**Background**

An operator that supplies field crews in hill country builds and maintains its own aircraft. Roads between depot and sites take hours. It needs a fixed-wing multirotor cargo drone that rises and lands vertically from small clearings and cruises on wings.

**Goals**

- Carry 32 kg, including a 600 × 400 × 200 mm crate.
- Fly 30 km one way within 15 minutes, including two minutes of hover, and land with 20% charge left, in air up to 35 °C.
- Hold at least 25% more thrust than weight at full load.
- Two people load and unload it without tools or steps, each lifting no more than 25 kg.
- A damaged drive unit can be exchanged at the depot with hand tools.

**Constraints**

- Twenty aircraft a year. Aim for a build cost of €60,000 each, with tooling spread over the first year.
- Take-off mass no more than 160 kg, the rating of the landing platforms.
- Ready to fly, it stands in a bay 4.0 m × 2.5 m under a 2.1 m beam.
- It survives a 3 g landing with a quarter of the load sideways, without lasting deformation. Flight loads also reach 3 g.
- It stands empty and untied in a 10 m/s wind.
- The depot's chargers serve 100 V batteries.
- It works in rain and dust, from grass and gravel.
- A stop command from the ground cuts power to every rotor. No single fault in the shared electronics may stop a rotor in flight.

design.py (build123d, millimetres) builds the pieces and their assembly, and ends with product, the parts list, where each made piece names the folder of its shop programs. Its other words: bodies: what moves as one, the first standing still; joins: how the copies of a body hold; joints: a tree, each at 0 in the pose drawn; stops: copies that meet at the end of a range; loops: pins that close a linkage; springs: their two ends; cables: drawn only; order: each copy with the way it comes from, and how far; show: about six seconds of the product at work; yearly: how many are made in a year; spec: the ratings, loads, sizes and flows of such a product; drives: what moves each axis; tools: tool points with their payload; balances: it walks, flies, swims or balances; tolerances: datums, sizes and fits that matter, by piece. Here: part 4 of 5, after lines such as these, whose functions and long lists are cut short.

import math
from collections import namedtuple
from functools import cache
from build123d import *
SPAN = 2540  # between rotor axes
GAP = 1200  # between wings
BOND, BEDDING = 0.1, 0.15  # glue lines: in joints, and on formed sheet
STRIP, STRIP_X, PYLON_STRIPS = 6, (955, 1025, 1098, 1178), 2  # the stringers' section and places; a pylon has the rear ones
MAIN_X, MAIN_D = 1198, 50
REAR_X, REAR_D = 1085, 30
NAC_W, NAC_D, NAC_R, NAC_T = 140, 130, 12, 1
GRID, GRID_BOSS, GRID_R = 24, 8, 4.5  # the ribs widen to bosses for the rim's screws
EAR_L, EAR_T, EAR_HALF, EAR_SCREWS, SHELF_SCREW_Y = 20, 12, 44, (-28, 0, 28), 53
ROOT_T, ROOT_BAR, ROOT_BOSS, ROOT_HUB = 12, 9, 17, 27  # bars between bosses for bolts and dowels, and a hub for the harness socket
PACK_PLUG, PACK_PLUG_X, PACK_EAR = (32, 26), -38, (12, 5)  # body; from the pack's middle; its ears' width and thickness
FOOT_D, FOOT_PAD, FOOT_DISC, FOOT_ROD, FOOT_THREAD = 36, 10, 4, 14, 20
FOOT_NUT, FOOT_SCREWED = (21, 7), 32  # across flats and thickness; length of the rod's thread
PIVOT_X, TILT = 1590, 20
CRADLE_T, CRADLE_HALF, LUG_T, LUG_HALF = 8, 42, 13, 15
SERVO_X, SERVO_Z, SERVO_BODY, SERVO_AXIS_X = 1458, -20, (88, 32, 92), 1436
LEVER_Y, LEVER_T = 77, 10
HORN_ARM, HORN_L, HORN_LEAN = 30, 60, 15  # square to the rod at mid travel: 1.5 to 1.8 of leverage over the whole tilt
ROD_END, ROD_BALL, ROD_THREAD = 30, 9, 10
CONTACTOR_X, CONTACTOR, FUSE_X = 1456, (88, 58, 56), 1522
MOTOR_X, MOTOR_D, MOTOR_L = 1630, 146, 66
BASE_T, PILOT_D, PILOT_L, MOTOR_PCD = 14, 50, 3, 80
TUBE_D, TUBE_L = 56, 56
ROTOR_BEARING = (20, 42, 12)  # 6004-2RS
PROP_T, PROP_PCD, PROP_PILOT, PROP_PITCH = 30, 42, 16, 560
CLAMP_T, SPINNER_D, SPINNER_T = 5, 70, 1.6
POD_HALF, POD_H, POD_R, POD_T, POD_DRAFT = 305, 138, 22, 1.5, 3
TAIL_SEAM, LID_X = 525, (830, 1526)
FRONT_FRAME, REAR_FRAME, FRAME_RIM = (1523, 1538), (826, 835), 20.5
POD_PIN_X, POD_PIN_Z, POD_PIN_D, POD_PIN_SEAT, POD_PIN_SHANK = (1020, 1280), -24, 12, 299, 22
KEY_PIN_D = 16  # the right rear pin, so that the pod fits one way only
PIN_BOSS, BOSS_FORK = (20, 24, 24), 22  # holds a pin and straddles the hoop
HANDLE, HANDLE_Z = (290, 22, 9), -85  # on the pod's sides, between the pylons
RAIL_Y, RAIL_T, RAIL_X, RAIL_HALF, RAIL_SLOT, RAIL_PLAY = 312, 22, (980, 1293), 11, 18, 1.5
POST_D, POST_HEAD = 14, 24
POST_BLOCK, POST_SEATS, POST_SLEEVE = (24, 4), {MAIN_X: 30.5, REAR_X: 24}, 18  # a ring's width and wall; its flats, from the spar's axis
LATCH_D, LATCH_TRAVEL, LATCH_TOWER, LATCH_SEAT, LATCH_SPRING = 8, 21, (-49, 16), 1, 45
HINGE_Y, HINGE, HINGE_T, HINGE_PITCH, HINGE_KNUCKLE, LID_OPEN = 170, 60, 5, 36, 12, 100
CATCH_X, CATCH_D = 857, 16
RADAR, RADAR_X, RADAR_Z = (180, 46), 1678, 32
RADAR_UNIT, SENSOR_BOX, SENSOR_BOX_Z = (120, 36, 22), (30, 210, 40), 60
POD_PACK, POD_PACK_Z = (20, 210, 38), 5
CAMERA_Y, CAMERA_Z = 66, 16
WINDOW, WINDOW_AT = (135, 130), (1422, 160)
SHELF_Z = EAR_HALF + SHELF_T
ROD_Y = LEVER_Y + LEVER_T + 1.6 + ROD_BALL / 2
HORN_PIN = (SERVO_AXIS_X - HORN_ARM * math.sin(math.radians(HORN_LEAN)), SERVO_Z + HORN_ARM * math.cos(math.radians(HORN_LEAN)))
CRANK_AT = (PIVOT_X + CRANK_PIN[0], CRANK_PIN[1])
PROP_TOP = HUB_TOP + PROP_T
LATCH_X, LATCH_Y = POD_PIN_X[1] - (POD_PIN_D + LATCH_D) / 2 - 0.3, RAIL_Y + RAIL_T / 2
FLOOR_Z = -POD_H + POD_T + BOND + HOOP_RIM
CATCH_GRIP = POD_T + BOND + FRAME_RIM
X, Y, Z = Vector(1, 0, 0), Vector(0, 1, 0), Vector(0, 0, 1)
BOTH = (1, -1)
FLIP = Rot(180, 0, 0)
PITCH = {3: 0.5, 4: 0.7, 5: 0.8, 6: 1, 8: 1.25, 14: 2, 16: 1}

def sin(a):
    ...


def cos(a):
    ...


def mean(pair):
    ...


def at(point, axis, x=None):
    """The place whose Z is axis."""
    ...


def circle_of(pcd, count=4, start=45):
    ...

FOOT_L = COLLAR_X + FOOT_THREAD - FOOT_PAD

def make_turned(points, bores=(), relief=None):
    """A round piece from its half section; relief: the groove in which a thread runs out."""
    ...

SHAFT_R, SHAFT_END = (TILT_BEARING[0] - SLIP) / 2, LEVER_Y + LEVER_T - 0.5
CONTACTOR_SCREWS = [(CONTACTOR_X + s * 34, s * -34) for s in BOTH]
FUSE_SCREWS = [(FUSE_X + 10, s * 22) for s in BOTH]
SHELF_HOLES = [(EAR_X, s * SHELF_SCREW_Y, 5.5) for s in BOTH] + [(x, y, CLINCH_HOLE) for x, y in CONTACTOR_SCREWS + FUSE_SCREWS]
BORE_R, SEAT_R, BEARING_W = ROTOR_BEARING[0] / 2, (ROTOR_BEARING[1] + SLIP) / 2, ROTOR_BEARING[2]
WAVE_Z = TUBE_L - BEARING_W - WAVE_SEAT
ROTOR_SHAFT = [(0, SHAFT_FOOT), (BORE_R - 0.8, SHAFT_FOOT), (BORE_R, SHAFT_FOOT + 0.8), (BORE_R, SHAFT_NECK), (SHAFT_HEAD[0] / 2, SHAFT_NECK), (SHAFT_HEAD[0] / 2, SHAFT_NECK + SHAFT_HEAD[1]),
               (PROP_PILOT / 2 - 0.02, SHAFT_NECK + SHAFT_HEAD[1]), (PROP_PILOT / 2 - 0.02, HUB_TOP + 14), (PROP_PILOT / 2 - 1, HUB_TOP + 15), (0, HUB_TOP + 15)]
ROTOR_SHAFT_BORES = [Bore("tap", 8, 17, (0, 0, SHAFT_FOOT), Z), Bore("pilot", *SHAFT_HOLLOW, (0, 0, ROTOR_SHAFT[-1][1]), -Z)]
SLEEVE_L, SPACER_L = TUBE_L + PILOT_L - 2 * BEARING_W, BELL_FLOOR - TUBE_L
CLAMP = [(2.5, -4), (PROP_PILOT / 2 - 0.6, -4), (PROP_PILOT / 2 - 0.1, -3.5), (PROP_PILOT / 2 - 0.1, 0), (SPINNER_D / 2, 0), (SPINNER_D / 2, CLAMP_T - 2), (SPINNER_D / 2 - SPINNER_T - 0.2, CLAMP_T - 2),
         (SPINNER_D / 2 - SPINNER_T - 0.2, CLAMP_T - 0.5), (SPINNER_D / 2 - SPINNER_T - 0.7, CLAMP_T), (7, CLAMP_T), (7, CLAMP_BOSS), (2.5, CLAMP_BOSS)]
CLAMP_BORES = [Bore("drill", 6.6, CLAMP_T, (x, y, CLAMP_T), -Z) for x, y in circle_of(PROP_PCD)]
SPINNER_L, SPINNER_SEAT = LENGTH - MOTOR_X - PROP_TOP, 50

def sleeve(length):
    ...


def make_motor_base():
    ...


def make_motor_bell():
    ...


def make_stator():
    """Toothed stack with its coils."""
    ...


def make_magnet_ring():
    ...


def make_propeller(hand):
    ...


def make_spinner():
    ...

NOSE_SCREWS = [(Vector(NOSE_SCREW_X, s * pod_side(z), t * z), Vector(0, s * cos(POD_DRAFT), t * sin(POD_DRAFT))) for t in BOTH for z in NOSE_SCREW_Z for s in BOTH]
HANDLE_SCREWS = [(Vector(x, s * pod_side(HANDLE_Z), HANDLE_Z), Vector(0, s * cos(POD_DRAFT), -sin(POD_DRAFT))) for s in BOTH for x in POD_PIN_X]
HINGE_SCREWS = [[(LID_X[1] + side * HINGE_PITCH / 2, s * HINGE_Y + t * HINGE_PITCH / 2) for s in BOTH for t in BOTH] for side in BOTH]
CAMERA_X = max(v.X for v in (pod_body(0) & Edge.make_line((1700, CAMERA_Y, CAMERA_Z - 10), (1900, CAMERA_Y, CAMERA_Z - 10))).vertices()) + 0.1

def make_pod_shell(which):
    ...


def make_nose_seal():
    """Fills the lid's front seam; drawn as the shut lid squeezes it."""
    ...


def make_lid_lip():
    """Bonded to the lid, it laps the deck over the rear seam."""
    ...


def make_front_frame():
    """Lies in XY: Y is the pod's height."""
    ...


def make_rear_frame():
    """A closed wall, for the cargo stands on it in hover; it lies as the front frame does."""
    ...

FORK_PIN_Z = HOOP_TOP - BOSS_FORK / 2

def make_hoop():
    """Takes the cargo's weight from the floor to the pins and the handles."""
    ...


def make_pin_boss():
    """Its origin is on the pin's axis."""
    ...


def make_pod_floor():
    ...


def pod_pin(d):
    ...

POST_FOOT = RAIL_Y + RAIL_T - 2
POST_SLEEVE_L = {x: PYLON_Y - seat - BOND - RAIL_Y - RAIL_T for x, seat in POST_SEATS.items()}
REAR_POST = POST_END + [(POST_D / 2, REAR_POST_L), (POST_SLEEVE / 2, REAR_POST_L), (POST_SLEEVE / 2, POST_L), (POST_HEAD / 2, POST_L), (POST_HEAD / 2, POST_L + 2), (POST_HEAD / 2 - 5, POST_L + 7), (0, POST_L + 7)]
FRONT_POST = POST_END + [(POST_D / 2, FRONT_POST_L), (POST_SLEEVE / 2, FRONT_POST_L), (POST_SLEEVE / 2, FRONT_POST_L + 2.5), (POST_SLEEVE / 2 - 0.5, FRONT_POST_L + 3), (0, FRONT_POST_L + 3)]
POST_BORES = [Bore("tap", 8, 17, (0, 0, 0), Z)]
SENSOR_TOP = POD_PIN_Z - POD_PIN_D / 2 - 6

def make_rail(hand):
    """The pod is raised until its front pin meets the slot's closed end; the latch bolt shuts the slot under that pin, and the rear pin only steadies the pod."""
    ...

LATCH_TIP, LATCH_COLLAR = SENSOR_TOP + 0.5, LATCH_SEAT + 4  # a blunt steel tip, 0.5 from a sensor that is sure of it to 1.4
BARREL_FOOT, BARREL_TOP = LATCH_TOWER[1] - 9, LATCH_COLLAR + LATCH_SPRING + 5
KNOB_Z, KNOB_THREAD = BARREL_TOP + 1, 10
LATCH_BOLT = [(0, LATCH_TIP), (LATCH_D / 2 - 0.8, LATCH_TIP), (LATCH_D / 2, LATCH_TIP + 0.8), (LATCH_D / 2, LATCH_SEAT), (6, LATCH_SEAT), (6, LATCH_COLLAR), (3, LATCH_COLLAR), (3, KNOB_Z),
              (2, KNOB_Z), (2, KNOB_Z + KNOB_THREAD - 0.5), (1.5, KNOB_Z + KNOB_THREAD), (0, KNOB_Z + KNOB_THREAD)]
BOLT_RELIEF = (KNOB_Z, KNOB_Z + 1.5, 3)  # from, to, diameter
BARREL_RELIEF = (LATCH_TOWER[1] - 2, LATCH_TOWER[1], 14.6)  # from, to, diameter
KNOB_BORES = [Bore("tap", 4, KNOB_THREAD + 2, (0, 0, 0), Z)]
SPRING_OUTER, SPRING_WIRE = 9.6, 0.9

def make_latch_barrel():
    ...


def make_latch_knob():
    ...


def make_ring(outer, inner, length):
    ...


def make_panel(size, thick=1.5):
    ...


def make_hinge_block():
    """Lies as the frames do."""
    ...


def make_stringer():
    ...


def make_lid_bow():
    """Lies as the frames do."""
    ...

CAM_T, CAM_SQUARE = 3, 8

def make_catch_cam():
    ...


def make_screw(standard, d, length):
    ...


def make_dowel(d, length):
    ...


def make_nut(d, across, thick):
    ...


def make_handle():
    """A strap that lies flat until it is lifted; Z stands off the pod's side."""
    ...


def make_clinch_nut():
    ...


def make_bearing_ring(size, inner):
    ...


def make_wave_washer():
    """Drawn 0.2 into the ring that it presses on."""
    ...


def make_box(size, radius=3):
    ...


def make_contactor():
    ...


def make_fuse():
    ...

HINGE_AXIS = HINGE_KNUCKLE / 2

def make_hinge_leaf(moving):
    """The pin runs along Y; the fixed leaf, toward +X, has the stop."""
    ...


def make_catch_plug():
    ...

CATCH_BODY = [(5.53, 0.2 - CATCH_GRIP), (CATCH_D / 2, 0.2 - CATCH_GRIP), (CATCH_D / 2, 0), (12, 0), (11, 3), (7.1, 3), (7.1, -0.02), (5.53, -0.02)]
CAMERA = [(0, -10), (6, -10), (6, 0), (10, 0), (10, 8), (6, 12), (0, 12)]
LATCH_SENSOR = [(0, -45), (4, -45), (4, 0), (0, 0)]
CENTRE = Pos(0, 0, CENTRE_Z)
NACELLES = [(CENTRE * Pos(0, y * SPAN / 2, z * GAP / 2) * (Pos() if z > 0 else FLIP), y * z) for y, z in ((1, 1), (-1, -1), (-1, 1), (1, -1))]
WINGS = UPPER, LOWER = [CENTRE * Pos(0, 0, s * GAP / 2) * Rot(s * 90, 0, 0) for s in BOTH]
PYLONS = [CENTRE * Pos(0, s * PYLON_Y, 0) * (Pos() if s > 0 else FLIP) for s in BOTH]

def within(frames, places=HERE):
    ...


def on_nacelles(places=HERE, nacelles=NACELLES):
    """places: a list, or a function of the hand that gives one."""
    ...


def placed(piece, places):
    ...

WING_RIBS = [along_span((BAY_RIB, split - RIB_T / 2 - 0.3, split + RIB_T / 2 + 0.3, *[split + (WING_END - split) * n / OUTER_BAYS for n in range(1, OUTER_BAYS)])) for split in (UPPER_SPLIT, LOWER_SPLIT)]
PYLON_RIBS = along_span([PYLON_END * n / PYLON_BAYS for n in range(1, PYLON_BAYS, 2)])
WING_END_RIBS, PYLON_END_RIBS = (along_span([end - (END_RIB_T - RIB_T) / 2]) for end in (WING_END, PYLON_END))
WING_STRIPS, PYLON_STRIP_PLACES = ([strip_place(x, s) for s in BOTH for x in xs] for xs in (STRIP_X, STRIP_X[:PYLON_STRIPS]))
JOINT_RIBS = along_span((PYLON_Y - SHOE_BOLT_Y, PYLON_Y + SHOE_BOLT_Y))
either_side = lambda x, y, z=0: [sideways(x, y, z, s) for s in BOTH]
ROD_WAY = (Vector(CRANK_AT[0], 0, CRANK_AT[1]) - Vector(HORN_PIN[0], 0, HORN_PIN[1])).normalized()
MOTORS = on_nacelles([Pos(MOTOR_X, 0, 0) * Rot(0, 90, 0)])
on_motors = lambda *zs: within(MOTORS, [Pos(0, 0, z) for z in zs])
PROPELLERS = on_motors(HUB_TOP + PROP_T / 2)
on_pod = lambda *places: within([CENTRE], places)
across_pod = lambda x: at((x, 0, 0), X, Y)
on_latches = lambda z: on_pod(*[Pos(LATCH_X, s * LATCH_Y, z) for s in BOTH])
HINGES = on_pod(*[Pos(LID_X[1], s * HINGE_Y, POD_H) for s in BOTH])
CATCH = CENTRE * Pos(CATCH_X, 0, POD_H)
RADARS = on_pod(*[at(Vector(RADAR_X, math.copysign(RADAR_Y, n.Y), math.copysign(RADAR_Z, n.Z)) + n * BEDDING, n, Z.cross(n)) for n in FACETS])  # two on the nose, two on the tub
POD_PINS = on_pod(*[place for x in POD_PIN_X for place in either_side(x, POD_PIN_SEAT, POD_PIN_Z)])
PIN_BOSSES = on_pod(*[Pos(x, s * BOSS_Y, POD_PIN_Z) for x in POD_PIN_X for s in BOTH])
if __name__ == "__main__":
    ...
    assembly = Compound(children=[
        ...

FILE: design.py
        *placed(make_screw("ISO4762", 5, 10), on_nacelles([Pos(x, y, SHELF_Z) for x, y, _ in SHELF_HOLES[:2]])),  # Shelf screw
        *placed(make_clinch_nut(), on_nacelles([at((x, y, EAR_HALF), -Z) for x, y in CONTACTOR_SCREWS + FUSE_SCREWS])),  # Shelf clinch nut
        *placed(make_contactor(), on_nacelles([Pos(CONTACTOR_X, 0, SHELF_Z)])),  # Contactor
        *placed(make_fuse(), on_nacelles([Pos(FUSE_X, 0, SHELF_Z)])),  # Main fuse
        *placed(make_screw("ISO4762", 4, 10), on_nacelles([Pos(x, y, SHELF_Z + 3) for x, y in CONTACTOR_SCREWS + FUSE_SCREWS])),  # Contactor screw

        *placed(make_motor_base(), MOTORS),  # Motor base
        *placed(make_screw("ISO4762", 6, 20), within(MOTORS, [at((x, y, -CRADLE_T), -Z) for x, y in circle_of(MOTOR_PCD)])),  # Motor screw
        *placed(make_stator(), MOTORS),  # Stator
        *placed(make_bearing_ring(ROTOR_BEARING, False), on_motors(-PILOT_L, TUBE_L - BEARING_W)),  # Rotor bearing outer ring
        *placed(make_bearing_ring(ROTOR_BEARING, True), on_motors(-PILOT_L, TUBE_L - BEARING_W)),  # Rotor bearing inner ring
        *placed(make_wave_washer(), on_motors(WAVE_Z)),  # Wave washer
        *placed(make_turned(sleeve(SLEEVE_L)), on_motors(BEARING_W - PILOT_L)),  # Bearing sleeve
        *placed(make_turned(sleeve(SPACER_L)), on_motors(TUBE_L)),  # Bell spacer
        *placed(make_motor_bell(), MOTORS),  # Motor bell
        *placed(make_magnet_ring(), MOTORS),  # Magnet ring
        *placed(make_turned(ROTOR_SHAFT, ROTOR_SHAFT_BORES), MOTORS),  # Rotor shaft
        *placed(make_ring(24, 8.4, 2), on_motors(-PILOT_L - 2)),  # Shaft washer
        *placed(make_screw("ISO4762", 8, 16), within(MOTORS, [at((0, 0, -PILOT_L - 2), -Z)])),  # Shaft screw
        *placed(make_propeller(1), PROPELLERS[:2]),  # Propeller right
        *placed(make_propeller(-1), PROPELLERS[2:]),  # Propeller left
        *placed(make_turned(CLAMP, CLAMP_BORES), on_motors(PROP_TOP)),  # Clamp plate
        *placed(make_screw("ISO4762", 6, 45), within(MOTORS, [Pos(x, y, PROP_TOP + CLAMP_T) for x, y in circle_of(PROP_PCD)])),  # Propeller screw
        *placed(make_spinner(), on_motors(PROP_TOP)),  # Spinner
        *placed(make_screw("ISO4762", 5, 50), on_motors(PROP_TOP + SPINNER_SEAT)),  # Spinner screw

        *placed(make_turned(FRONT_POST, POST_BORES), on_pod(*either_side(MAIN_X, POST_FOOT))),  # Front post
        *placed(make_turned(REAR_POST, POST_BORES), on_pod(*either_side(REAR_X, POST_FOOT))),  # Rear post
        *placed(make_ring(POST_SLEEVE, POST_D + 2 * BOND, POST_SLEEVE_L[MAIN_X]), on_pod(*either_side(MAIN_X, RAIL_Y + RAIL_T))),  # Front post sleeve
        *placed(make_ring(POST_SLEEVE, POST_D + 2 * BOND, POST_SLEEVE_L[REAR_X]), on_pod(*either_side(REAR_X, RAIL_Y + RAIL_T))),  # Rear post sleeve
        *placed(make_rail(1), [CENTRE]),  # Pod rail right
        *placed(make_rail(-1), [CENTRE]),  # Pod rail left
        *placed(make_screw("ISO4762", 8, 25), on_pod(*[at((x, s * (RAIL_Y + 9), 0), -s * Y) for s in BOTH for x in (MAIN_X, REAR_X)])),  # Rail screw
        *placed(make_turned(LATCH_BOLT, relief=BOLT_RELIEF), on_latches(0)),  # Latch bolt
        *placed(make_ring(SPRING_OUTER, SPRING_OUTER - 2 * SPRING_WIRE, LATCH_SPRING), on_latches(LATCH_COLLAR)),  # Latch spring
        *placed(make_latch_barrel(), on_latches(0)),  # Latch barrel
        *placed(make_latch_knob(), on_latches(KNOB_Z)),  # Latch knob
        *placed(make_turned(LATCH_SENSOR), on_latches(SENSOR_TOP)),  # Latch sensor
        *placed(make_nut(8, 13, 4), on_latches(LATCH_TOWER[0] - 4)),  # Sensor nut
        *placed(make_pod_shell("tub"), on_pod(FLIP)),  # Pod tub
        *placed(make_pod_shell("nose"), [CENTRE]),  # Pod nose
        *placed(make_pod_shell("deck"), [CENTRE]),  # Pod deck
        *placed(make_pod_shell("tail"), [CENTRE]),  # Pod tail
        *placed(make_pod_shell("lid"), [CENTRE]),  # Pod lid
        *placed(make_lid_lip(), [CENTRE]),  # Lid lip
        *placed(make_nose_seal(), [CENTRE]),  # Nose seal
        *placed(make_front_frame(), on_pod(across_pod(FRONT_FRAME[0]))),  # Pod front frame
        *placed(make_rear_frame(), on_pod(across_pod(REAR_FRAME[0]))),  # Pod rear frame
        *placed(make_hoop(), on_pod(*map(across_pod, POD_PIN_X))),  # Pod hoop
        *placed(make_pod_floor(), on_pod(Pos(0, 0, FLOOR_Z))),  # Pod floor
        *placed(make_pin_boss(), PIN_BOSSES),  # Pin boss
        *placed(make_dowel(6, PIN_BOSS[0]), within(PIN_BOSSES, [at((-PIN_BOSS[0] / 2, 0, FORK_PIN_Z - POD_PIN_Z), X)])),  # Boss dowel
        *placed(make_turned(pod_pin(KEY_PIN_D)), POD_PINS[:1]),  # Pod key pin
        *placed(make_turned(pod_pin(POD_PIN_D)), POD_PINS[1:]),  # Pod pin
        *placed(make_handle(), on_pod(*[at(Vector(mean(POD_PIN_X), p.Y, p.Z) + n * BEDDING, n, X) for p, n in HANDLE_SCREWS[::2]])),  # Pod handle
        *placed(make_screw("ISO7380", 5, 20), on_pod(*[at(p + n * (BEDDING + HANDLE[2] / 2), n) for p, n in HANDLE_SCREWS])),  # Handle screw
        *placed(make_screw("TAPPING", 2.9, 13), on_pod(*[at(p, n) for p, n in NOSE_SCREWS])),  # Nose screw
        *placed(make_panel(RADAR), RADARS),  # Radar window
        *placed(make_box(RADAR_UNIT), within(RADARS[:2], [Pos(0, 0, -BEDDING - POD_T - BOND - RADAR_UNIT[2] / 2)])),  # Radar
        *placed(make_box(SENSOR_BOX), on_pod(Pos(FRONT_FRAME[1] + SENSOR_BOX[0] / 2, 0, -SENSOR_BOX_Z))),  # Traffic computer
        *placed(make_box(POD_PACK), on_pod(Pos(FRONT_FRAME[1] + POD_PACK[0] / 2, 0, -POD_PACK_Z))),  # Pod battery
        *placed(make_panel(WINDOW), on_pod(Pos(*WINDOW_AT, POD_H))),  # Lid panel
        *placed(make_turned(CAMERA), on_pod(*[at((CAMERA_X, s * CAMERA_Y, CAMERA_Z), X) for s in BOTH])),  # Nose camera
        *placed(make_hinge_leaf(False), HINGES),  # Hinge fixed leaf
        *placed(make_hinge_leaf(True), HINGES),  # Hinge moving leaf
        *placed(make_hinge_block(), on_pod(*[across_pod(FRONT_FRAME[1]) * Pos(s * HINGE_Y, POD_H - POD_T, 0) for s in BOTH])),  # Hinge block
        *placed(make_stringer(), on_pod(*[Pos(0, s * HINGE_Y, POD_H - POD_T) for s in BOTH])),  # Lid stringer
        *placed(make_lid_bow(), on_pod(*map(across_pod, POD_PIN_X))),  # Lid bow
        *placed(make_screw("ISO7380", 5, 16), on_pod(*[Pos(x, y, POD_H + HINGE_T) for row in HINGE_SCREWS for x, y in row])),  # Hinge screw
        *placed(make_turned(CATCH_BODY), [CATCH]),  # Catch body
        *placed(make_nut(CATCH_D, 20, 4), [CATCH * Pos(0, 0, -POD_T - 4)]),  # Catch nut
        *placed(make_catch_plug(), [CATCH]),  # Catch plug
        *placed(make_catch_cam(), [CATCH * Pos(0, 0, -CATCH_GRIP)]),  # Catch tongue
        *placed(make_ring(12, 4.3, 1), [CATCH * Pos(0, 0, -CATCH_GRIP - CAM_T - 1)]),  # Catch washer
        *placed(make_screw("ISO7380", 4, 8), [CATCH * at((0, 0, -CATCH_GRIP - CAM_T - 1), -Z)]),  # Catch screw
    ])


# ================================================================ the product
def made(folder, material, finish, **more):
    return {"folder": folder, "material": material, "finish": finish, **more}


def bought(name, material=None, finish=None, grams=None, **more):
    return {"bought": name, **({"material": material, "finish": finish or material, "grams": grams} if material else {}), **more}


def thread(male, d, z0, z1, pitch=None, x=0, y=0):
    return {"male": male, "d": d, "pitch": pitch or PITCH[d], "from": [x, y, z0], "to": [x, y, z1]}


SHEET, ALLOY, STRONG, STAINLESS = "aluminium 5052-H32", "aluminium 6061-T6", "aluminium 7075-T6", "stainless steel 303"
ORANGE, WHITE, CARBON, OLIVE, GREY = "#e8540c paint", "#eceee8 paint", "#2b2c2e paint", "#45432f paint", "#c4c7c2 paint"
BRIGHT, BLACK, TOUGH = "aluminium", "#1c1c1e paint", "alloy steel 42CrMo4"  # bought quenched and tempered
ROD_END_NAME, SERVO_NAME = "lined ball rod end, female M6, bore 6", "brushless servo actuator 24 V, 18 Nm rated, 28 Nm peak, 300:1 steel gears, absolute encoder, sealed"
MOTOR_NAME = "frameless outer-rotor brushless motor 142 x 28, 24 teeth, 28 magnets N42SH, 100 V, 85 rpm/V, 15 mOhm, 19 Nm rated, 30 Nm peak, Hall sensors and thermistor"
HINGE_NAME, CATCH_NAME = "torque hinge 60 x 60, 8 Nm, with 100 degree stop", "quarter-turn cam latch M16 with wing knob and detents, grip 22"

PIECES = {
    "Wing main spar": made("wing_main_spar", ALLOY, BRIGHT), "Wing rear spar": made("wing_rear_spar", ALLOY, BRIGHT),
    "Pylon main spar": made("pylon_main_spar", ALLOY, BRIGHT), "Pylon rear spar": made("pylon_rear_spar", ALLOY, BRIGHT),
    "Rib": made("rib", "plywood", "plywood"), "Joint rib": made("joint_rib", ALLOY, BRIGHT),
    "Wing end fitting": made("wing_end_fitting", STRONG, BRIGHT), "Pylon end fitting": made("pylon_end_fitting", STRONG, BRIGHT),
    "Upper wing top centre skin": made("upper_top_skin", SHEET, WHITE), "Upper wing bottom centre skin": made("upper_bottom_skin", SHEET, CARBON),
    "Lower wing bottom centre skin": made("lower_bottom_skin", SHEET, CARBON), "Lower wing top centre skin": made("lower_top_skin", SHEET, CARBON),
    "Upper outer skin right": made("upper_outer_skin_right", SHEET, ORANGE), "Upper outer skin left": made("upper_outer_skin_left", SHEET, ORANGE),
    "Lower outer skin right": made("lower_outer_skin_right", SHEET, WHITE), "Lower outer skin left": made("lower_outer_skin_left", SHEET, WHITE),
    "Pylon outboard skin": made("pylon_outboard_skin", SHEET, ORANGE), "Pylon inboard skin": made("pylon_inboard_skin", SHEET, OLIVE),
    "Avionics tray": made("avionics_tray", "PA12", "white plastic"), "Avionics hatch": made("avionics_hatch", "PA12", CARBON),
    "Power board": made("power_board", "FR4", "green plastic"), "Nacelle board": made("nacelle_board", "FR4", "green plastic"),
    "Radio fairing rear": made("radio_fairing_rear", "PA12", WHITE), "Radio fairing front": made("radio_fairing_front", "PA12", WHITE),
    "Whip foot": made("whip_foot", "PA12", CARBON), "Wing blister": made("wing_blister", "PA12", WHITE), "Beacon base": made("beacon_base", "PA12", CARBON),
    "Air-data boom base": made("boom_base", "PA12", WHITE), "Air-data boom": made("air_data_boom", ALLOY, BLACK),
    "Nacelle shell right": made("nacelle_shell_right", SHEET, CARBON), "Nacelle shell left": made("nacelle_shell_left", SHEET, CARBON),
    "Rear bulkhead": made("rear_bulkhead", ALLOY, BRIGHT), "Front bulkhead": made("front_bulkhead", STRONG, BLACK), "Root plate": made("root_plate", ALLOY, BRIGHT),
    "Pack divider": made("pack_divider", "PA12", "white plastic"), "Pack pad": made("pack_pad", "foam", "black foam"), "Cover pad": made("cover_pad", "foam", "black foam"),
    "Battery cover": made("battery_cover", SHEET, CARBON), "Cover doubler": made("cover_doubler", SHEET, CARBON),
    "Controller case right": made("controller_case_right", ALLOY, GREY), "Controller case left": made("controller_case_left", ALLOY, GREY),
    "Boom": made("boom", ALLOY, CARBON), "Rear former": made("rear_former", "PA12", "white plastic"), "Front former": made("front_former", "PA12", "white plastic"),
    "Tail cone half": made("tail_cone_half", "ABS", CARBON),
    "Fin skin right outboard": made("fin_skin_right", "ABS", ORANGE), "Fin skin left outboard": made("fin_skin_left", "ABS", ORANGE),
    "Fin skin right inboard": made("fin_skin_right", "ABS", "#3d3e38 paint"), "Fin skin left inboard": made("fin_skin_left", "ABS", "#3d3e38 paint"),
    "Fin root rib": made("fin_root_rib", "ABS", "black plastic"), "Fin middle rib": made("fin_middle_rib", "ABS", "black plastic"), "Fin tip rib": made("fin_tip_rib", "ABS", "black plastic"),
    "Side fin skin right": made("side_fin_skin_right", "ABS", WHITE), "Side fin skin left": made("side_fin_skin_left", "ABS", WHITE),
    "Side fin root rib": made("side_fin_root_rib", "ABS", "white plastic"), "Side fin middle rib": made("side_fin_middle_rib", "ABS", "white plastic"),
    "Side fin tip rib": made("side_fin_tip_rib", "ABS", "white plastic"), "Fin pin": made("fin_pin", STRONG, BRIGHT), "Side fin pin": made("side_fin_pin", STRONG, BRIGHT),
    "Foot socket": made("foot_socket", ALLOY, BRIGHT, threads=[thread(False, FOOT_ROD, 0, FOOT_THREAD)]),
    "Foot": made("foot", STRONG, BLACK, threads=[thread(True, FOOT_ROD, FOOT_L - FOOT_SCREWED, FOOT_L)]), "Foot pad": made("foot_pad", "rubber EPDM", "black rubber"),
    "Servo cheek right": made("servo_cheek_right", STRONG, BLACK), "Servo cheek left": made("servo_cheek_left", STRONG, BLACK), "Inboard cheek": made("inboard_cheek", STRONG, BLACK),
    "Cradle": made("cradle", STRONG, BRIGHT), "Tilt shaft": made("tilt_shaft", TOUGH, "zinc steel"), "Crank": made("crank", STRONG, BRIGHT),
    "Servo horn": made("servo_horn", STRONG, "#1f62c4 paint"), "Push rod": made("push_rod", STAINLESS, "stainless steel"), "Stop pad": made("stop_pad", "rubber EPDM", "black rubber"),
    "Contactor shelf": made("contactor_shelf", SHEET, BRIGHT),
    "Motor base": made("motor_base", STRONG, BLACK), "Motor bell": made("motor_bell", STRONG, BLACK), "Rotor shaft": made("rotor_shaft", STAINLESS, "stainless steel"),
    "Bearing sleeve": made("bearing_sleeve", STRONG, BRIGHT), "Bell spacer": made("bell_spacer", STRONG, BRIGHT),
    "Clamp plate": made("clamp_plate", STRONG, BRIGHT), "Spinner": made("spinner", "PA12", WHITE),
    "Front post": made("front_post", STRONG, BRIGHT), "Rear post": made("rear_post", STRONG, BRIGHT),
    "Pod rail right": made("pod_rail_right", STRONG, BRIGHT, threads=[thread(False, 16, LATCH_TOWER[1] - 11, LATCH_TOWER[1], x=LATCH_X, y=LATCH_Y)]),
    "Pod rail left": made("pod_rail_left", STRONG, BRIGHT, threads=[thread(False, 16, LATCH_TOWER[1] - 11, LATCH_TOWER[1], x=LATCH_X, y=-LATCH_Y)]),
    "Latch bolt": made("latch_bolt", TOUGH, "zinc steel", threads=[thread(True, 4, BOLT_RELIEF[1], KNOB_Z + KNOB_THREAD)]),
    "Latch spring": made("latch_spring", "stainless steel 304", "stainless steel"),
    "Latch barrel": made("latch_barrel", STRONG, BRIGHT, threads=[thread(True, 16, BARREL_FOOT, BARREL_RELIEF[0])]),
    "Latch knob": made("latch_knob", ALLOY, "#c0281e paint", threads=[thread(False, 4, 0, KNOB_BORES[0].depth)]),
    "Pod tub": made("pod_tub", "ABS", CARBON), "Pod nose": made("pod_nose", "ABS", WHITE), "Pod deck": made("pod_deck", "ABS", WHITE), "Pod tail": made("pod_tail", "ABS", WHITE),
    "Lid lip": made("lid_lip", "rubber EPDM", "black rubber"), "Nose seal": made("nose_seal", "foam", "black foam"),
    "Pod lid": made("pod_lid", "ABS", WHITE), "Pod front frame": made("pod_front_frame", "ABS", "black plastic"), "Pod rear frame": made("pod_rear_frame", "plywood", "plywood"),
    "Pod hoop": made("pod_hoop", ALLOY, BRIGHT), "Pod floor": made("pod_floor", "plywood", "plywood"), "Pod pin": made("pod_pin", TOUGH, "zinc steel"),
    "Radar window": made("radar_window", "ABS", "#d5d8d2 plastic"), "Lid panel": made("lid_panel", "ABS", "#3a3d42 plastic"),
    "Hinge block": made("hinge_block", ALLOY, BRIGHT), "Lid stringer": made("lid_stringer", ALLOY, BRIGHT), "Lid bow": made("lid_bow", "ABS", "black plastic"),
    "Fairing post": made("fairing_post", "PA12", "white plastic"), "Air-data boom rib": made("boom_rib", "ABS", "black plastic"), "Lead holder": made("lead_holder", "PA12", BLACK),
    "Catch tongue": made("catch_tongue", "stainless steel 304", "stainless steel"),
    "Wing stringer": made("wing_stringer", "spruce", "spruce"), "Pylon stringer": made("pylon_stringer", "spruce", "spruce"),
    "Nose strip": made("nose_strip", SHEET, BRIGHT), "Trailing edge strip": made("trailing_edge_strip", "spruce", "spruce"),
    "Front post block": made("front_post_block", ALLOY, BRIGHT), "Rear post block": made("rear_post_block", ALLOY, BRIGHT),
    "Front post sleeve": made("front_post_sleeve", ALLOY, BRIGHT), "Rear post sleeve": made("rear_post_sleeve", ALLOY, BRIGHT),
    "Case floor": made("case_floor", SHEET, BRIGHT), "Case gasket": made("case_gasket", "rubber EPDM", "black rubber"),
    "Fin spar": made("fin_spar", "ABS", "black plastic"), "Side fin spar": made("side_fin_spar", "ABS", "white plastic"),
    "Pin boss": made("pin_boss", STRONG, BRIGHT), "Pod key pin": made("pod_key_pin", TOUGH, "zinc steel"), "End rib": made("end_rib", "plywood", "plywood"),

    # Every metal screw thread goes in with medium threadlocker; only those on the rotors' axes are listed as glued
    "Spar washer": bought("ISO7089 M6"), "Fairing screw": bought("TAPPING 3.5x16"), "Foot nut": bought("ISO4035 M14"),
    "Spar screw": bought("ISO4762 M6x70"), "Nacelle screw": bought("ISO4762 M8x16"), "Pylon screw": bought("ISO4762 M8x20"), "Hatch screw": bought("TAPPING 3.5x16"),
    "Power board screw": bought("TAPPING 2.9x9.5"), "Shell clinch nut": bought("CLINCH M4"), "Shelf clinch nut": bought("CLINCH M4"), "Shell screw": bought("ISO7380 M4x10"),
    "Cover screw": bought("ISO7380 M4x16"), "Socket screw": bought("ISO7380 M4x8"), "Case screw": bought("ISO7380 M4x10"), "Board screw": bought("ISO4762 M3x8"),
    "Root dowel": bought("ISO2338 8x18"), "Fin insert": bought("INSERT M4x8"), "Fin screw": bought("ISO4762 M4x10"), "Cheek screw": bought("ISO7380 M5x20"),
    "Cross pin": bought("ISO2338 5x30"), "Servo screw": bought("ISO7380 M4x12"), "Lever screw": bought("ISO7380 M5x12"), "Ball washer": bought("ISO7089 M6"),
    "Link screw": bought("ISO4762 M6x20"), "Lock nut": bought("ISO4035 M6"), "Shelf screw": bought("ISO4762 M5x10"),
    "Contactor screw": bought("ISO4762 M4x10"), "Motor screw": bought("ISO4762 M6x20"), "Shaft screw": bought("ISO4762 M8x16"), "Propeller screw": bought("ISO4762 M6x45"),
    "Spinner screw": bought("ISO4762 M5x50"), "Rail screw": bought("ISO4762 M8x25"), "Nose screw": bought("TAPPING 2.9x13"), "Hinge screw": bought("ISO7380 M5x16"),
    "Catch screw": bought("ISO7380 M4x8"), "Divider screw": bought("TAPPING 3.5x16"), "Pack plug screw": bought("ISO7380 M4x6"), "Cheek dowel": bought("ISO2338 5x20"),
    "Holder screw": bought("ISO4762 M3x25"), "Pinch screw": bought("ISO4762 M5x20"), "Boss dowel": bought("ISO2338 6x20"), "Handle screw": bought("ISO7380 M5x20"),
    "Root screw": bought("ISO4762 M5x30"),
    "Tilt bearing outer ring": bought("BEARING 6902"), "Tilt bearing inner ring": bought("BEARING 6902"),  # ordered as 2RS, sealed on both sides
    "Rotor bearing outer ring": bought("BEARING 6004"), "Rotor bearing inner ring": bought("BEARING 6004"),  # ordered as 2RS, sealed on both sides
    "Stop pin": bought("hardened dowel pin 6 m6 x 24, steel, ISO 8734", "hardened steel, 60 HRC", "ground steel", 5.33),
    "Wave washer": bought("wave spring washer for bearing 6004, 41.6 x 36 x 0.6, four waves, free height 2.8, 180 N at 2", "spring steel", "bright steel", 1.6, flexible=True),
    "Tilt shim": bought("shim ring 15 x 21 x 0.5, steel, DIN 988", "steel", None, 0.7),
    "Lever washer": bought("large or penny washer ISO7093 M5, 15 x 1, zinc steel", "zinc steel", None, 1.2),
    "Shaft washer": bought("large or penny washer ISO7093 M8, 24 x 2, zinc steel", "zinc steel", None, 6.2),
    "Catch washer": bought("large or penny washer ISO7093 M4, 12 x 1, zinc steel", "zinc steel", None, 0.8),
    "Rod end": bought(ROD_END_NAME, "zinc steel", None, 19.6, threads=[thread(False, 6, -ROD_END, 12 - ROD_END)]), "Rod end ball": bought(ROD_END_NAME, "bearing steel", "chrome", 5.4),
    "Tilt servo": bought(SERVO_NAME, "aluminium", BLACK, 520),
    "Servo output": bought(SERVO_NAME, "steel", None, 40, threads=[thread(False, 5, SHAFT_END - NAC_W / 2 - 14, SHAFT_END - NAC_W / 2)]),
    "Stator": bought(MOTOR_NAME, "steel", "copper", 1720), "Magnet ring": bought(MOTOR_NAME, "steel", "nickel", 580),
    "Propeller right": bought("carbon propeller 32 x 22 in, two blades, clockwise", "carbon fibre", BLACK, 340),
    "Propeller left": bought("carbon propeller 32 x 22 in, two blades, counter-clockwise", "carbon fibre", BLACK, 340),
    "Motor controller": bought("brushless motor controller 24S 100 V, 200 A, 300 A peak, plug-in leads, with current sensor, and an auxiliary input for precharge and two separate 24 V outputs, 10 A and 1 A",
                               "aluminium", BLACK, 520),
    "Battery pack": bought("hard-cased high-rate lithium-ion battery pack 8S 29.6 V 20 Ah, 12 mOhm, 200 A, with handle, protection board, balancer, thermistor and cell monitor on an isolated SMBus",
                           "plastic", "#27406e plastic", 2800),
    "Pack plug": bought("sealed, keyed, floating blind-mate battery plug, two 8 mm pins 200 A, 300 A peak, and four signal contacts", "plastic", "#e8b80c plastic", 25,
                        threads=[thread(False, 4, -PACK_EAR[1], 0, y=s * GRID) for s in BOTH]),
    "Vent plug": bought("vent plug for an 18 mm hole, with water-repellent mesh", "plastic", "black plastic", 1),
    "Link box": bought("sealed junction box 55 x 25 x 20 with snap lid and keyed 8-pole plug", "plastic", "white plastic", 18),
    "Pod handle": bought("flat strap handle 290 with steel core, 600 N", "plastic", "black plastic", 55),
    "Trunk plug": bought("floating blind-mate panel plug, 14 poles, 3 mm pitch", "plastic", "black plastic", 5),  # the board has the plain header's footprint
    "Contactor": bought("sealed DC contactor 200 A 120 V, coil 24 V 2 W, with terminal boots", "plastic", "black plastic", 380),
    "Main fuse": bought("bolt-down fuse 175 A 125 V DC in covered holder, with a 5 A fused tap", "plastic", "#d9dad5 plastic", 60),
    "Arming socket": bought("panel socket 200 A, 300 A peak, two shrouded poles and two fused 20 A charging poles, keyed", "plastic", "black plastic", 30),
    "Arming plug": bought("shorting plug 200 A with pull loop", "plastic", "#d81e1e plastic", 35),
    "Harness socket": bought("keyed panel socket M12, 12 poles, M16 body", "aluminium", "nickel", 15, threads=[thread(True, 16, -ROOT_T - 8, 0), thread(True, 12, 4, 14, 1)]),
    "Harness plug": bought("keyed cable plug M12, 12 poles", "aluminium", "nickel", 18, threads=[thread(False, 12, 4.5, 14, 1)]),
    "Position light": bought("LED position light 24 V 2 W, sealed", "plastic", "#dfe5dc plastic", 20),
    "Satellite aerial": bought("satellite receiver with aerial, 24 V 1 W, RS-485", "plastic", "white plastic", 60),
    "Flow vane": bought("angle-of-attack vane with magnetic encoder, 24 V", "aluminium", "#dfe2dc paint", 25),
    "Stub aerial": bought("transponder receiver 1090 MHz with stub aerial, 24 V, RS-485", "aluminium", BLACK, 15),
    "Flight computer": bought("flight computer 24 V 8 W with two processors that check each other and fall silent at a fault, damped inertial unit, barometer, air-data sensor and two RS-485 buses", "aluminium", BLACK, 110),
    "Converter": bought("regulating DC converter 18-36 V to 24 V, 75 W", "aluminium", None, 110),
    "Radio": bought("command link radio 24 V 10 W, two aerial ports, current-limited stop output", "aluminium", BLACK, 150),
    "Link aerial": bought("rod aerial 20 x 180, C band", "plastic", "black plastic", 45), "Whip aerial": bought("rod aerial 12 x 180 with 900 MHz telemetry radio, 24 V, RS-485", "plastic", "black plastic", 25),
    "Beacon": bought("LED anti-collision beacon 24 V 6 W, sealed", "plastic", "#d9c24a plastic", 70), "Pitot probe": bought("pitot-static probe with pressure sensor, 24 V", "stainless steel", None, 45),
    "Latch sensor": bought("inductive proximity sensor M8 x 45, 2 mm flush, 24 V", "stainless steel", None, 15, threads=[thread(True, 8, -45, 0, 1)]),
    "Sensor nut": bought("ISO4035 M8x1"), "Nose camera": bought("camera 12 V 2 W, 20 mm head", "plastic", "black plastic", 15),
    "Radar": bought("traffic radar 12 V 12 W", "plastic", "black plastic", 150),
    "Traffic computer": bought("detect-and-avoid computer 12 V 8 W with radio, main switch and fused sensor outputs", "aluminium", BLACK, 180),
    "Pod battery": bought("lithium-ion battery pack 3S 11.1 V 4 Ah with protection board", "plastic", "#27406e plastic", 290),
    "Phase grommet": bought("slit slide-in rubber grommet, bore 6, slot 9, wall 2", "rubber", "black rubber", 1.1),
    "Supply grommet": bought("slit slide-in rubber grommet, bore 8, slot 11, wall 2", "rubber", "black rubber", 1.2),
    "Signal grommet": bought("slit slide-in rubber grommet, bore 4, slot 6.5, wall 2", "rubber", "black rubber", 0.8),
    "Bulkhead grommet": bought("rubber grommet, bore 8, hole 11, wall 2", "rubber", "black rubber", 0.7),
    "Hinge fixed leaf": bought(HINGE_NAME, "aluminium", WHITE, 35), "Hinge moving leaf": bought(HINGE_NAME, "aluminium", WHITE, 30),
    "Catch body": bought(CATCH_NAME, "zinc", "chrome", 20, threads=[thread(True, CATCH_D, 0.2 - CATCH_GRIP, 0)]),
    "Catch plug": bought(CATCH_NAME, "zinc", "chrome", 30, threads=[thread(False, 4, -CATCH_GRIP - CAM_T + 0.2, 12 - CATCH_GRIP - CAM_T)]),
    "Catch nut": bought("thin panel nut M16x1, hexagon 20, 4 thick, brass", "brass", None, 5, threads=[thread(False, CATCH_D, 0, 4)]),
}


def nth(name, *numbers):
    return [f"{name}-{n + 1}" for n in numbers]


def share(name, k, each=1):
    """The copies of a piece that belong to the k-th nacelle, wing or pylon."""
    return nth(name, *range(k * each, (k + 1) * each))


def own(name, k, suffix=""):
    """The k-th nacelle's copy of a handed piece."""
    return nth(f"{name} {'right' if k < 2 else 'left'}{suffix}", k % 2)


def point(frame, p):
    return [round(v, 3) for v in (frame * Pos(p)).position]


def way(frame, d):
    return [round(v, 4) for v in (frame * Pos(d)).position - frame.position]


def join(kind, these, those):
    return [[a, b, kind] for a in these for b in those]


def pairs(kind, these, those):
    return [[a, b, kind] for a, b in zip(these, those)]

def steps(frame, *rows):
    """Each row: copies, then the way they come from and how far, or a path of several moves."""
    out = []
    for copies, *how in rows:
        step = {"put": copies}
        if len(how) == 2:
            step.update({"from": way(frame, how[0]), "travel": how[1]})
        elif how:
            step["path"] = [way(frame, move) for move in how[0]]
        out.append(step)
    return out


def group(name, frame, *rows):
    return [{"group": name, "steps": steps(frame, *rows)}]


def spar_screws(first):
    return [(share(name, first + n), s * Y, 90) for n, s in enumerate((-1, 1)) for name in ("Spar washer", "Spar screw")]


def lay_strips(strips, places):
    """Each stringer drops into its notches square to the skin."""
    return [([strip], Vector(way(place, Y)) * math.copysign(1, place.position.Y), 30) for strip, place in zip(strips, places)]


BODIES, JOINS, JOINTS, LOOPS, DRIVES, ORDER = {"frame": []}, [], [], [], [], []

# ---------------------------------------------------------------- wings and pylons
# The ribs are threaded on dry and set in a jig that has the pylons' bolt holes; their glue is injected there.
for k, wing in enumerate(WINGS):
    level, outer, inner = (("Upper", "top", "bottom"), ("Lower", "bottom", "top"))[k]
    spars, ribs, joint_ribs, shoes = share("Wing main spar", k) + share("Wing rear spar", k), share("Rib", k, len(WING_RIBS[k])) + share("End rib", k, 2), share("Joint rib", k, 4), share("Wing end fitting", k, 2)
    outward, inward = nth(f"{level} wing {outer} centre skin", 0), nth(f"{level} wing {inner} centre skin", 0)
    right, left = share(f"{level} outer skin right", 0, 2), share(f"{level} outer skin left", 0, 2)
    tray, units = share("Avionics tray", k), share("Flight computer", k) + share("Converter", k)
    strips, noses, tails = share("Wing stringer", k, len(WING_STRIPS)), share("Nose strip", k, 2), share("Trailing edge strip", k, 2)
    JOINS += join("glue", spars, ribs + joint_ribs + shoes) + join("glue", outward + inward, ribs[:4] + joint_ribs) + join("glue", tray, outward + units)  # the units sit on damping tape
    JOINS += join("glue", strips, ribs) + join("glue", strips[:len(STRIP_X)], outward + [right[0], left[1]]) + join("glue", strips[len(STRIP_X):], inward + [right[1], left[0]])
    for side in range(2):
        JOINS += join("glue", [right[side], left[side]], ribs[4 + side::2]) + join("glue", [noses[side], tails[side]], outward + inward + [right[side], left[side]])
    stations = sorted(zip([place.position.Z for place in WING_RIBS[k] + WING_END_RIBS + JOINT_RIBS], ribs + joint_ribs), key=lambda row: abs(row[0]))
    first, *others = [([rib], Z * math.copysign(1, z), SPAN / 2 - abs(z)) for z, rib in stations]
    ORDER += group(f"bay {k + 1}", wing, (tray,), (share("Power board", k), Y, 80), (share("Power board screw", k, 4), Y, 80), (units, Y, 80), (outward, Y, 80))
    ORDER += group(f"wing {k + 1}", wing, (spars[:1],), first, (spars[1:], Z, SPAN), *others, (shoes[:1], Z, 60), (shoes[1:], -Z, 60), *spar_screws(2 * k), *lay_strips(strips, WING_STRIPS),
                   (inward, -Y, 80), ([right[1], left[0]], -Y, 80), (noses + tails, Y, 60), *[(["Air-data boom rib-1"], Y, 60)] * (wing is UPPER), ([f"@bay {k + 1}"], Y, 100), ([right[0], left[1]], Y, 80),
                   (share("Avionics hatch", k), Y, 40), (share("Hatch screw", k, 4), Y, 40))

for k, pylon in enumerate(PYLONS):
    spars, shoes = share("Pylon main spar", k) + share("Pylon rear spar", k), share("Pylon end fitting", k, 2)
    ribs = nth("Rib", *[2 * len(WING_RIBS[0]) + k * len(PYLON_RIBS) + n for n in range(len(PYLON_RIBS))]) + share("End rib", len(WINGS) + k, 2)
    skins, posts = share("Pylon outboard skin", k) + share("Pylon inboard skin", k), share("Front post", k) + share("Rear post", k)
    blocks, sleeves = (share(f"Front post {piece}", k) + share(f"Rear post {piece}", k) for piece in ("block", "sleeve"))
    strips, edges, boxes = share("Pylon stringer", k, 2 * PYLON_STRIPS), share("Nose strip", 4 + k) + share("Trailing edge strip", 4 + k), share("Link box", k, 2)
    rail = nth(f"Pod rail {('right', 'left')[k]}", 0)
    JOINS += (join("glue", spars, ribs + shoes) + join("glue", skins, ribs + edges) + join("glue", strips, ribs) + join("glue", skins[:1], strips[:PYLON_STRIPS] + boxes)
              + join("glue", skins[1:], strips[PYLON_STRIPS:]) + pairs("glue", spars, blocks) + pairs("glue", blocks, posts) + pairs("glue", posts, sleeves))
    ORDER += group(f"pylon {k + 1}", pylon, (spars[:1],), (blocks[:1], Z, GAP / 2), (ribs[::2], Z, GAP / 2), (spars[1:], Z, GAP), (blocks[1:], -Z, GAP / 2), (ribs[1::2], -Z, GAP / 2),
                   (shoes[:1], Z, 80), (shoes[1:], -Z, 80), *spar_screws(4 + 2 * k), (posts[:1], Y, 150), *lay_strips(strips, PYLON_STRIP_PLACES),
                   (skins[:1], Y, 80), (edges, -Y, 60), (skins[1:], -Y, 120), (posts[1:], Y, 150), (sleeves, -Y, 80), (boxes, Y, 20),
                   (rail, -Y, 40), (share("Rail screw", k, 2), -Y, 50), (share("Latch sensor", k), -Z * BOTH[k], 40), (share("Sensor nut", k), -Z * BOTH[k], 50))

# ---------------------------------------------------------------- nacelles
RIB_PLACES = ("root", "middle", "tip")
for k, (nacelle, h) in enumerate(NACELLES):
    one, two, four = (lambda name, each=each: share(name, k, each) for each in (1, 2, 4))
    n, out, motor = k + 1, h * Y, MOTORS[k]
    shell, case, cheek, propeller = own("Nacelle shell", k), own("Controller case", k), own("Servo cheek", k), own("Propeller", k)
    fin_skins = nth(f"Fin skin right {('outboard', 'inboard')[k // 2]}", k % 2) + nth(f"Fin skin left {('inboard', 'outboard')[k // 2]}", k % 2)
    packs, pack_plugs = share("Battery pack", k, 3), share("Pack plug", k, 3)
    pads, pinches = share("Pack pad", k, 6), nth("Pinch screw", k, len(NACELLES) + k)
    fin_ribs = [copy for place in RIB_PLACES for copy in one(f"Fin {place} rib")]
    formers, nuts, screws = one("Rear former") + one("Front former"), share("Shell clinch nut", k, 6), share("Shell screw", k, 10)
    tilt_rings = list(zip(two("Tilt bearing outer ring"), two("Tilt bearing inner ring")))
    rotor_rings = list(zip(two("Rotor bearing outer ring"), two("Rotor bearing inner ring")))
    crank_pin, horn_pin = zip(*map(two, ("Lever washer", "Lever screw", "Rod end ball", "Ball washer", "Link screw")))

    BODIES[f"cradle {n}"] = [*one("Cradle"), *one("Lead holder"), *two("Holder screw"), pinches[0], *one("Tilt shaft"), *two("Cross pin"), *two("Tilt shim"), *two("Tilt bearing inner ring"), *one("Crank"), *crank_pin,
                             *one("Motor base"), *four("Motor screw"), *one("Stator"), *two("Rotor bearing outer ring"), *one("Wave washer")]
    BODIES[f"rotor {n}"] = [*sum(map(one, ("Motor bell", "Magnet ring", "Rotor shaft", "Bearing sleeve", "Bell spacer", "Shaft washer", "Shaft screw", "Clamp plate", "Spinner", "Spinner screw")), []),
                            *two("Rotor bearing inner ring"), *propeller, *four("Propeller screw")]
    BODIES[f"horn {n}"] = [*one("Servo output"), *one("Servo horn"), pinches[1], *horn_pin]
    BODIES[f"rod {n}"] = [*one("Push rod"), *two("Rod end"), *two("Lock nut")]
    hinge = lambda name, on, moves, p, axis, **more: {"name": f"{name} {n}", "type": "hinge", "on": on, "moves": f"{moves} {n}", "at": point(nacelle, p), "axis": axis, **more}
    JOINTS += [hinge("tilt", "frame", "cradle", (PIVOT_X, 0, 0), [0, 1, 0], range=[-TILT, TILT]),
               hinge("propeller", f"cradle {n}", "rotor", (MOTOR_X, 0, 0), [h, 0, 0]),
               hinge("servo", "frame", "horn", (SERVO_AXIS_X, h * LEVER_Y, SERVO_Z), [0, 1, 0]),
               hinge("link", f"horn {n}", "rod", (HORN_PIN[0], h * ROD_Y, HORN_PIN[1]), [0, 1, 0])]
    LOOPS.append({"between": [f"rod {n}", f"cradle {n}"], "at": point(nacelle, (CRANK_AT[0], h * ROD_Y, CRANK_AT[1])), "axis": [0, 1, 0]})
    # Tilt: 18 Nm through 1.5 of leverage, against 3.3 Nm of weight. Rotor, at 0.112 Nm/A: 343 N in hover at 4690 rpm, 16.5 Nm and 147 A; 169 A rated, 267 A peak.
    # 490 N at 5600 rpm and 23 Nm takes 70 V, and the packs give 75 V under that load at 3.4 V a cell.
    DRIVES += [{"joint": f"tilt {n}", "by": one("Tilt servo") + one("Servo output"), "rated": 25, "peak": 40, "speed": 90, "brake": False},
               {"joint": f"propeller {n}", "by": one("Stator") + one("Magnet ring"), "rated": 19, "peak": 30, "speed": 5600 * 6, "brake": False}]

    JOINS += (join("glue", shell, one("Rear bulkhead") + one("Front bulkhead") + one("Root plate") + one("Pack divider") + pads + one("Position light") + one("Trunk plug") + one("Case floor"))
              + join("glue", one("Root plate"), one("Pack divider") + one("Rear bulkhead")) + join("glue", one("Case floor"), one("Case gasket"))
              + join("glue", one("Front bulkhead"), four("Vent plug")) + join("press", one("Front bulkhead"), four("Cheek dowel"))
              + join("press", shell, nuts) + join("press", one("Root plate"), two("Root dowel")) + join("glue", one("Battery cover"), two("Cover pad") + two("Cover doubler"))
              + join("glue", one("Boom"), one("Rear bulkhead") + formers + one("Foot socket") + one("Fin pin") + two("Side fin pin")) + join("glue", formers + one("Boom"), two("Tail cone half"))
              + [[*two("Tail cone half"), "glue"], [*fin_skins, "glue"]] + join("glue", fin_ribs + one("Fin spar"), fin_skins) + join("press", fin_ribs[:1], one("Fin insert"))  # knurled and melted in
              + join("glue", one("Foot"), one("Foot pad")) + pairs("press", cheek + one("Inboard cheek"), two("Tilt bearing outer ring"))
              + join("press", cheek, one("Stop pin")) + join("glue", one("Stop pin"), one("Stop pad")) + join("press", one("Cradle") + one("Tilt shaft"), two("Cross pin"))
              + join("press", one("Contactor shelf"), four("Shelf clinch nut")) + join("glue", one("Motor base"), one("Stator") + two("Rotor bearing outer ring"))
              + join("glue", one("Motor bell"), one("Magnet ring")) + join("glue", one("Tilt shaft"), two("Tilt bearing inner ring")) + join("glue", one("Cradle"), two("Tilt shim"))
              + pairs("clamp", one("Crank") + one("Servo horn"), one("Tilt shaft") + one("Servo output"))
              + join("glue", one("Rotor shaft"), one("Shaft screw")) + join("glue", one("Clamp plate"), one("Spinner screw"))
              + join("press", one("Arming socket"), one("Arming plug")) + pairs("press", pack_plugs, packs))  # sprung contacts that part by hand

    ORDER += group(f"fin root {n}", nacelle, (fin_ribs[:1],), (one("Fin insert"), -Z, 20))
    ORDER += group(f"fin {n}", nacelle, (fin_skins[:1],), ([f"@fin root {n}"], -Y, 30), (fin_ribs[1:] + one("Fin spar"), -Y, 30), (fin_skins[1:], -Y, 30))
    for m, place in enumerate(either_side(0, 0), 2 * k):
        skins, ribs = share("Side fin skin right", m) + share("Side fin skin left", m), [copy for where in RIB_PLACES for copy in share(f"Side fin {where} rib", m)]
        JOINS += [[*skins, "glue"]] + join("glue", ribs + share("Side fin spar", m), skins) + join("glue", ribs[:2], two("Side fin pin"))
        ORDER += group(f"side fin {m + 1}", nacelle * place, (skins[:1],), (ribs + share("Side fin spar", m), -Y, 30), (skins[1:], -Y, 30))
    ORDER += group(f"foot {n}", nacelle, (one("Foot"),), (one("Foot nut"), X, 30), (one("Foot pad"), -X, 10))
    ORDER += group(f"tail {n}", nacelle, (one("Boom"),), (formers, X, 320), (one("Foot socket"), -X, 40), ([f"@foot {n}"], -X, 30),
                   (one("Fin pin"), Z, 60), (two("Side fin pin"), Y, 130), (two("Tail cone half")[:1], Y, 90), (two("Tail cone half")[1:], -Y, 90),
                   ([f"@side fin {2 * n - 1}"], Y, 90), ([f"@side fin {2 * n}"], -Y, 90), ([f"@fin {n}"], Z, 130), (one("Fin screw"), -Z, 60))
    ORDER += group(f"controller {n}", nacelle, (case,), (one("Motor controller") + one("Nacelle board"), -out, 50), (share("Board screw", k, 8), -out, 50),
                   (share("Signal grommet", k, 6) + share("Phase grommet", k, 3) + two("Supply grommet"), -out, 30))
    ORDER += group(f"cover {n}", nacelle, (one("Battery cover"),), (two("Cover pad"), Z, 30), (two("Cover doubler"), -Z, 20))
    ORDER += group(f"front bulkhead {n}", nacelle, (one("Front bulkhead"),), (four("Vent plug"), -X, 20), (two("Bulkhead grommet"), X, 10), (four("Cheek dowel")[:2], Y, 20), (four("Cheek dowel")[2:], -Y, 20))
    ORDER += group(f"bell {n}", motor, (one("Motor bell"),), (one("Magnet ring"), -Z, 50), (one("Rotor shaft"), Z, 100))
    ORDER += group(f"motor {n}", motor, (one("Motor base"),), (one("Stator"), Z, 50), (list(rotor_rings[0]), -Z, 20), (one("Bearing sleeve"), Z, 60), (one("Wave washer"), Z, 20), (list(rotor_rings[1]), Z, 20),
                   (one("Bell spacer"), Z, 10), ([f"@bell {n}"], Z, 80), (one("Shaft washer"), -Z, 10), (one("Shaft screw"), -Z, 25), (one("Cradle"), -Z, 30), (four("Motor screw"), -Z, 80))
    ORDER += group(f"head {n}", nacelle, ([f"@motor {n}"],), (one("Lead holder"), -Z, 30), (two("Holder screw"), -Z, 40), (two("Tilt shim")[:1], Y, 10), (two("Tilt shim")[1:], -Y, 10))
    ORDER += group(f"servo cheek {n}", nacelle, (cheek,), (list(tilt_rings[0]), -out, 15), (one("Stop pin"), out, 20), (one("Stop pad"), out, 20),
                   (one("Tilt servo") + one("Servo output"), out, 120), (four("Servo screw"), out, 30))
    ORDER += group(f"inboard cheek {n}", nacelle, (one("Inboard cheek"),), (list(tilt_rings[1]), out, 15))
    ORDER += group(f"push rod {n}", nacelle, (one("Push rod"),), (two("Lock nut")[:1], ROD_WAY, 20), (two("Lock nut")[1:], -ROD_WAY, 20),
                   ([two("Rod end")[0], crank_pin[2]], ROD_WAY, 20), ([two("Rod end")[1], horn_pin[2]], -ROD_WAY, 20))
    ORDER += group(f"shelf {n}", nacelle, (one("Contactor shelf"),), (four("Shelf clinch nut"), -Z, 10), (one("Contactor") + one("Main fuse"), Z, 80), (four("Contactor screw"), Z, 80))
    ORDER += group(f"nacelle {n}", nacelle, (shell,), (nuts[:2], -Z, 140), (nuts[2:], [-out * 30, -Z * 100]), (one("Root plate"), X, 380), (two("Root dowel"), -out, 25),
                   (one("Pack divider"), -X, 170), (two("Divider screw"), Z, 20), (one("Harness socket"), -out, 30), (one("Harness plug"), -out, 30), (one("Trunk plug"), out, 10),
                   (one("Rear bulkhead"), -X, 30), (two("Root screw"), -X, 40), ([f"@front bulkhead {n}"], X, 30), (screws[:4], Z, 20), (screws[4:8], out, 20), (screws[8:], -out, 20), ([f"@tail {n}"], -X, 80),
                   (pack_plugs + pads, -Z, 140), (share("Pack plug screw", k, 6), Z, 20), (one("Arming socket"), Z, 30), (two("Socket screw"), Z, 20), (one("Position light"), Z, 10),
                   ([f"@servo cheek {n}"], out, 120), ([f"@inboard cheek {n}"], -out, 30), (share("Cheek screw", 2 * k, 3), out, 40), (share("Cheek screw", 2 * k + 1, 3), -out, 40),
                   ([f"@head {n}"], X, 60), (one("Tilt shaft"), out, 170), (two("Cross pin"), Z, 60),
                   (one("Crank") + one("Servo horn"), out, 30), (two("Lever washer"), out, 20), (two("Lever screw"), out, 30),
                   (pinches[:1], X, 25), (pinches[1:], X * cos(HORN_LEAN) + Z * sin(HORN_LEAN), 25), (two("Ball washer"), out, 20),
                   ([f"@push rod {n}"], out, 30), (two("Link screw"), out, 30), ([f"@shelf {n}"], Z, 40), (two("Shelf screw"), Z, 90),
                   (one("Case floor"), out, 20), (one("Case gasket"), out, 20), ([f"@controller {n}"], out, 30), (four("Case screw"), out, 50),
                   *[([pack], -Z, 130) for pack in packs], ([f"@cover {n}"], -Z, 30), (four("Cover screw"), -Z, 25))

# ---------------------------------------------------------------- fairings and aerials
TOP_SKIN, BOTTOM_SKIN = nth("Upper wing top centre skin", 0), nth("Lower wing bottom centre skin", 0)
for k in range(2):
    fairing, foot = share("Radio fairing rear", k), share("Whip foot", k)
    JOINS += (join("glue", fairing, share("Radio", k) + share("Link aerial", k, 2)) + join("glue", share("Radio fairing front", k) + share("Fairing post", k, 2), TOP_SKIN)
              + join("glue", foot, BOTTOM_SKIN + share("Whip aerial", k))
              + join("glue", share("Satellite aerial", k), own("Nacelle shell", 2 * k)))
    ORDER += group(f"radio {k + 1}", UPPER, (fairing,), (share("Radio", k), -Y, 60), (share("Link aerial", k, 2), -X, 20))
JOINS += (join("glue", TOP_SKIN, ["Beacon base-1", "Air-data boom base-1"]) + join("glue", ["Air-data boom-1"], ["Air-data boom base-1", "Air-data boom rib-1", "Pitot probe-1"])
          + join("glue", ["Air-data boom rib-1"], TOP_SKIN + nth("Upper wing bottom centre skin", 0))
          + [["Beacon-1", "Beacon base-1", "glue"], ["Wing blister-1", "Lower outer skin left-1", "glue"]]
          + join("glue", ["Flow vane-1"], share("Tail cone half", 0, 2)) + join("glue", ["Stub aerial-1"], share("Tail cone half", 1, 2)))

# ---------------------------------------------------------------- pod
FRAMES, HOOPS, SHELL_TOP = ["Pod front frame-1", "Pod rear frame-1"], share("Pod hoop", 0, 2), ["Pod nose-1", "Pod deck-1", "Pod tail-1"]
HINGE_BLOCKS, STRINGERS, BOWS = (share(name, 0, 2) for name in ("Hinge block", "Lid stringer", "Lid bow"))
BOSSES, PINS, WINDOWS = share("Pin boss", 0, 4), ["Pod key pin-1", *share("Pod pin", 0, 3)], share("Radar window", 0, 4)
BODIES["pod"] = ["Pod tub-1", "Pod floor-1", "Nose seal-1", *SHELL_TOP, *FRAMES, *HOOPS, *BOSSES, *share("Boss dowel", 0, 4), *PINS, *share("Pod handle", 0, 2), *share("Handle screw", 0, 4), *share("Nose screw", 0, len(NOSE_SCREWS)),
                 *WINDOWS, *share("Nose camera", 0, 2), *share("Radar", 0, 2), "Traffic computer-1", "Pod battery-1", *share("Hinge fixed leaf", 0, 2), *HINGE_BLOCKS, *share("Hinge screw", 0, 4)]
BODIES["lid"] = ["Pod lid-1", "Lid lip-1", "Lid panel-1", "Catch body-1", "Catch nut-1", *share("Hinge moving leaf", 0, 2), *STRINGERS, *BOWS, *share("Hinge screw", 1, 4)]
BODIES["catch"] = ["Catch plug-1", "Catch tongue-1", "Catch washer-1", "Catch screw-1"]
JOINS += (join("glue", ["Pod tub-1"], FRAMES + HOOPS + SHELL_TOP[1:] + WINDOWS[2:]) + join("glue", ["Pod floor-1"], FRAMES + HOOPS) + join("glue", ["Pod deck-1"], [FRAMES[1], "Pod tail-1"])
          + join("glue", HOOPS[:1], BOSSES[:2]) + join("glue", HOOPS[1:], BOSSES[2:]) + pairs("press", BOSSES, share("Boss dowel", 0, 4)) + pairs("glue", BOSSES, PINS) + [["Lid panel-1", "Pod lid-1", "glue"]]
          + join("glue", FRAMES[:1], ["Traffic computer-1", "Pod battery-1", *HINGE_BLOCKS])  # computer and battery are on hook-and-loop tape
          + join("glue", ["Pod nose-1"], WINDOWS[:2] + share("Radar", 0, 2) + share("Nose camera", 0, 2) + ["Nose seal-1"]) + join("glue", ["Pod lid-1"], STRINGERS + BOWS + ["Lid lip-1"]) + join("glue", STRINGERS, BOWS[1:]))
# The aircraft stands on X = 0. Two bearers take the pod's weight by its handles, park both latch bolts, lower it out of the rails, tip it level under the wings and set it down, lid up.
POD_DROP, POD_TIP, POD_TIP_X, CATCH_OPEN, SPRINGS, STOPS = 340, 90, 1200, 90, [], []
POD_DOWN = POD_TIP_X - 2 * POD_H
latches = lambda **moves: {f"latch {k + 1}.{move}": value for k in range(2) for move, value in moves.items()}
UNLATCHED = latches(slide=LATCH_TRAVEL, turn=90)
for k, s in enumerate(BOTH):
    latch, spot = f"latch {k + 1}", lambda z: point(CENTRE, (LATCH_X, s * LATCH_Y, z))
    BODIES[latch] = share("Latch bolt", k) + share("Latch knob", k)
    JOINTS.append({"name": latch, "type": "turn-slide", "on": "frame", "moves": latch, "at": spot(LATCH_SEAT), "axis": [0, 0, 1],
                   "range": {"slide": [0, LATCH_TRAVEL]}, "after": {f"{latch}.slide": LATCH_TRAVEL}})
    SPRINGS.append({"copy": f"Latch spring-{k + 1}", "from": [latch, spot(LATCH_COLLAR)], "to": ["frame", spot(LATCH_COLLAR + LATCH_SPRING)]})
    STOPS += [{"joint": f"{latch}.slide", "at": 0, "between": share("Latch bolt", k) + nth(f"Pod rail {('right', 'left')[k]}", 0)},
              {"joint": f"{latch}.slide", "at": LATCH_TRAVEL, "between": share("Latch bolt", k) + share("Latch barrel", k)}]
    ORDER += group(latch, CENTRE, (share("Latch barrel", k),), (share("Latch spring", k), -Z, 60), (share("Latch bolt", k), -Z, 70), (share("Latch knob", k), Z, 40))
JOINTS += [{"name": "pod", "type": "turn-slide", "on": "frame", "moves": "pod", "at": point(CENTRE, (POD_TIP_X, 0, POD_H)), "axis": [-1, 0, 0], "about": [0, 1, 0],
            "range": {"slide": [0, POD_DOWN], "turn": [0, POD_TIP]}, "comes_out": True, "holds_by": "hand", "after": {**UNLATCHED, "pod.slide": POD_DROP}},
           {"name": "lid", "type": "hinge", "on": "pod", "moves": "lid", "at": point(CENTRE, (LID_X[1], 0, POD_H + HINGE_AXIS)), "axis": [0, 1, 0], "range": [0, LID_OPEN],
            "after": {**UNLATCHED, "pod.slide": POD_DOWN, "pod.turn": POD_TIP, "catch": CATCH_OPEN}, "holds_by": ["Hinge fixed leaf-1", "Hinge moving leaf-1"]},
           {"name": "catch", "type": "hinge", "on": "lid", "moves": "catch", "at": point(CATCH, (0, 0, 0)), "axis": [0, 0, 1]}]
STOPS.append({"joint": "lid", "at": LID_OPEN, "between": ["Hinge moving leaf-1", "Hinge fixed leaf-1"]})
ORDER += group("cargo floor", CENTRE, (["Pod floor-1"],), (FRAMES[:1], X, 30), (FRAMES[1:], -X, 30), (HOOPS, -Z, 140), (BOSSES, Z, 40), (share("Boss dowel", 0, 4), X, 30), (["Traffic computer-1", "Pod battery-1", *HINGE_BLOCKS], X, 10))
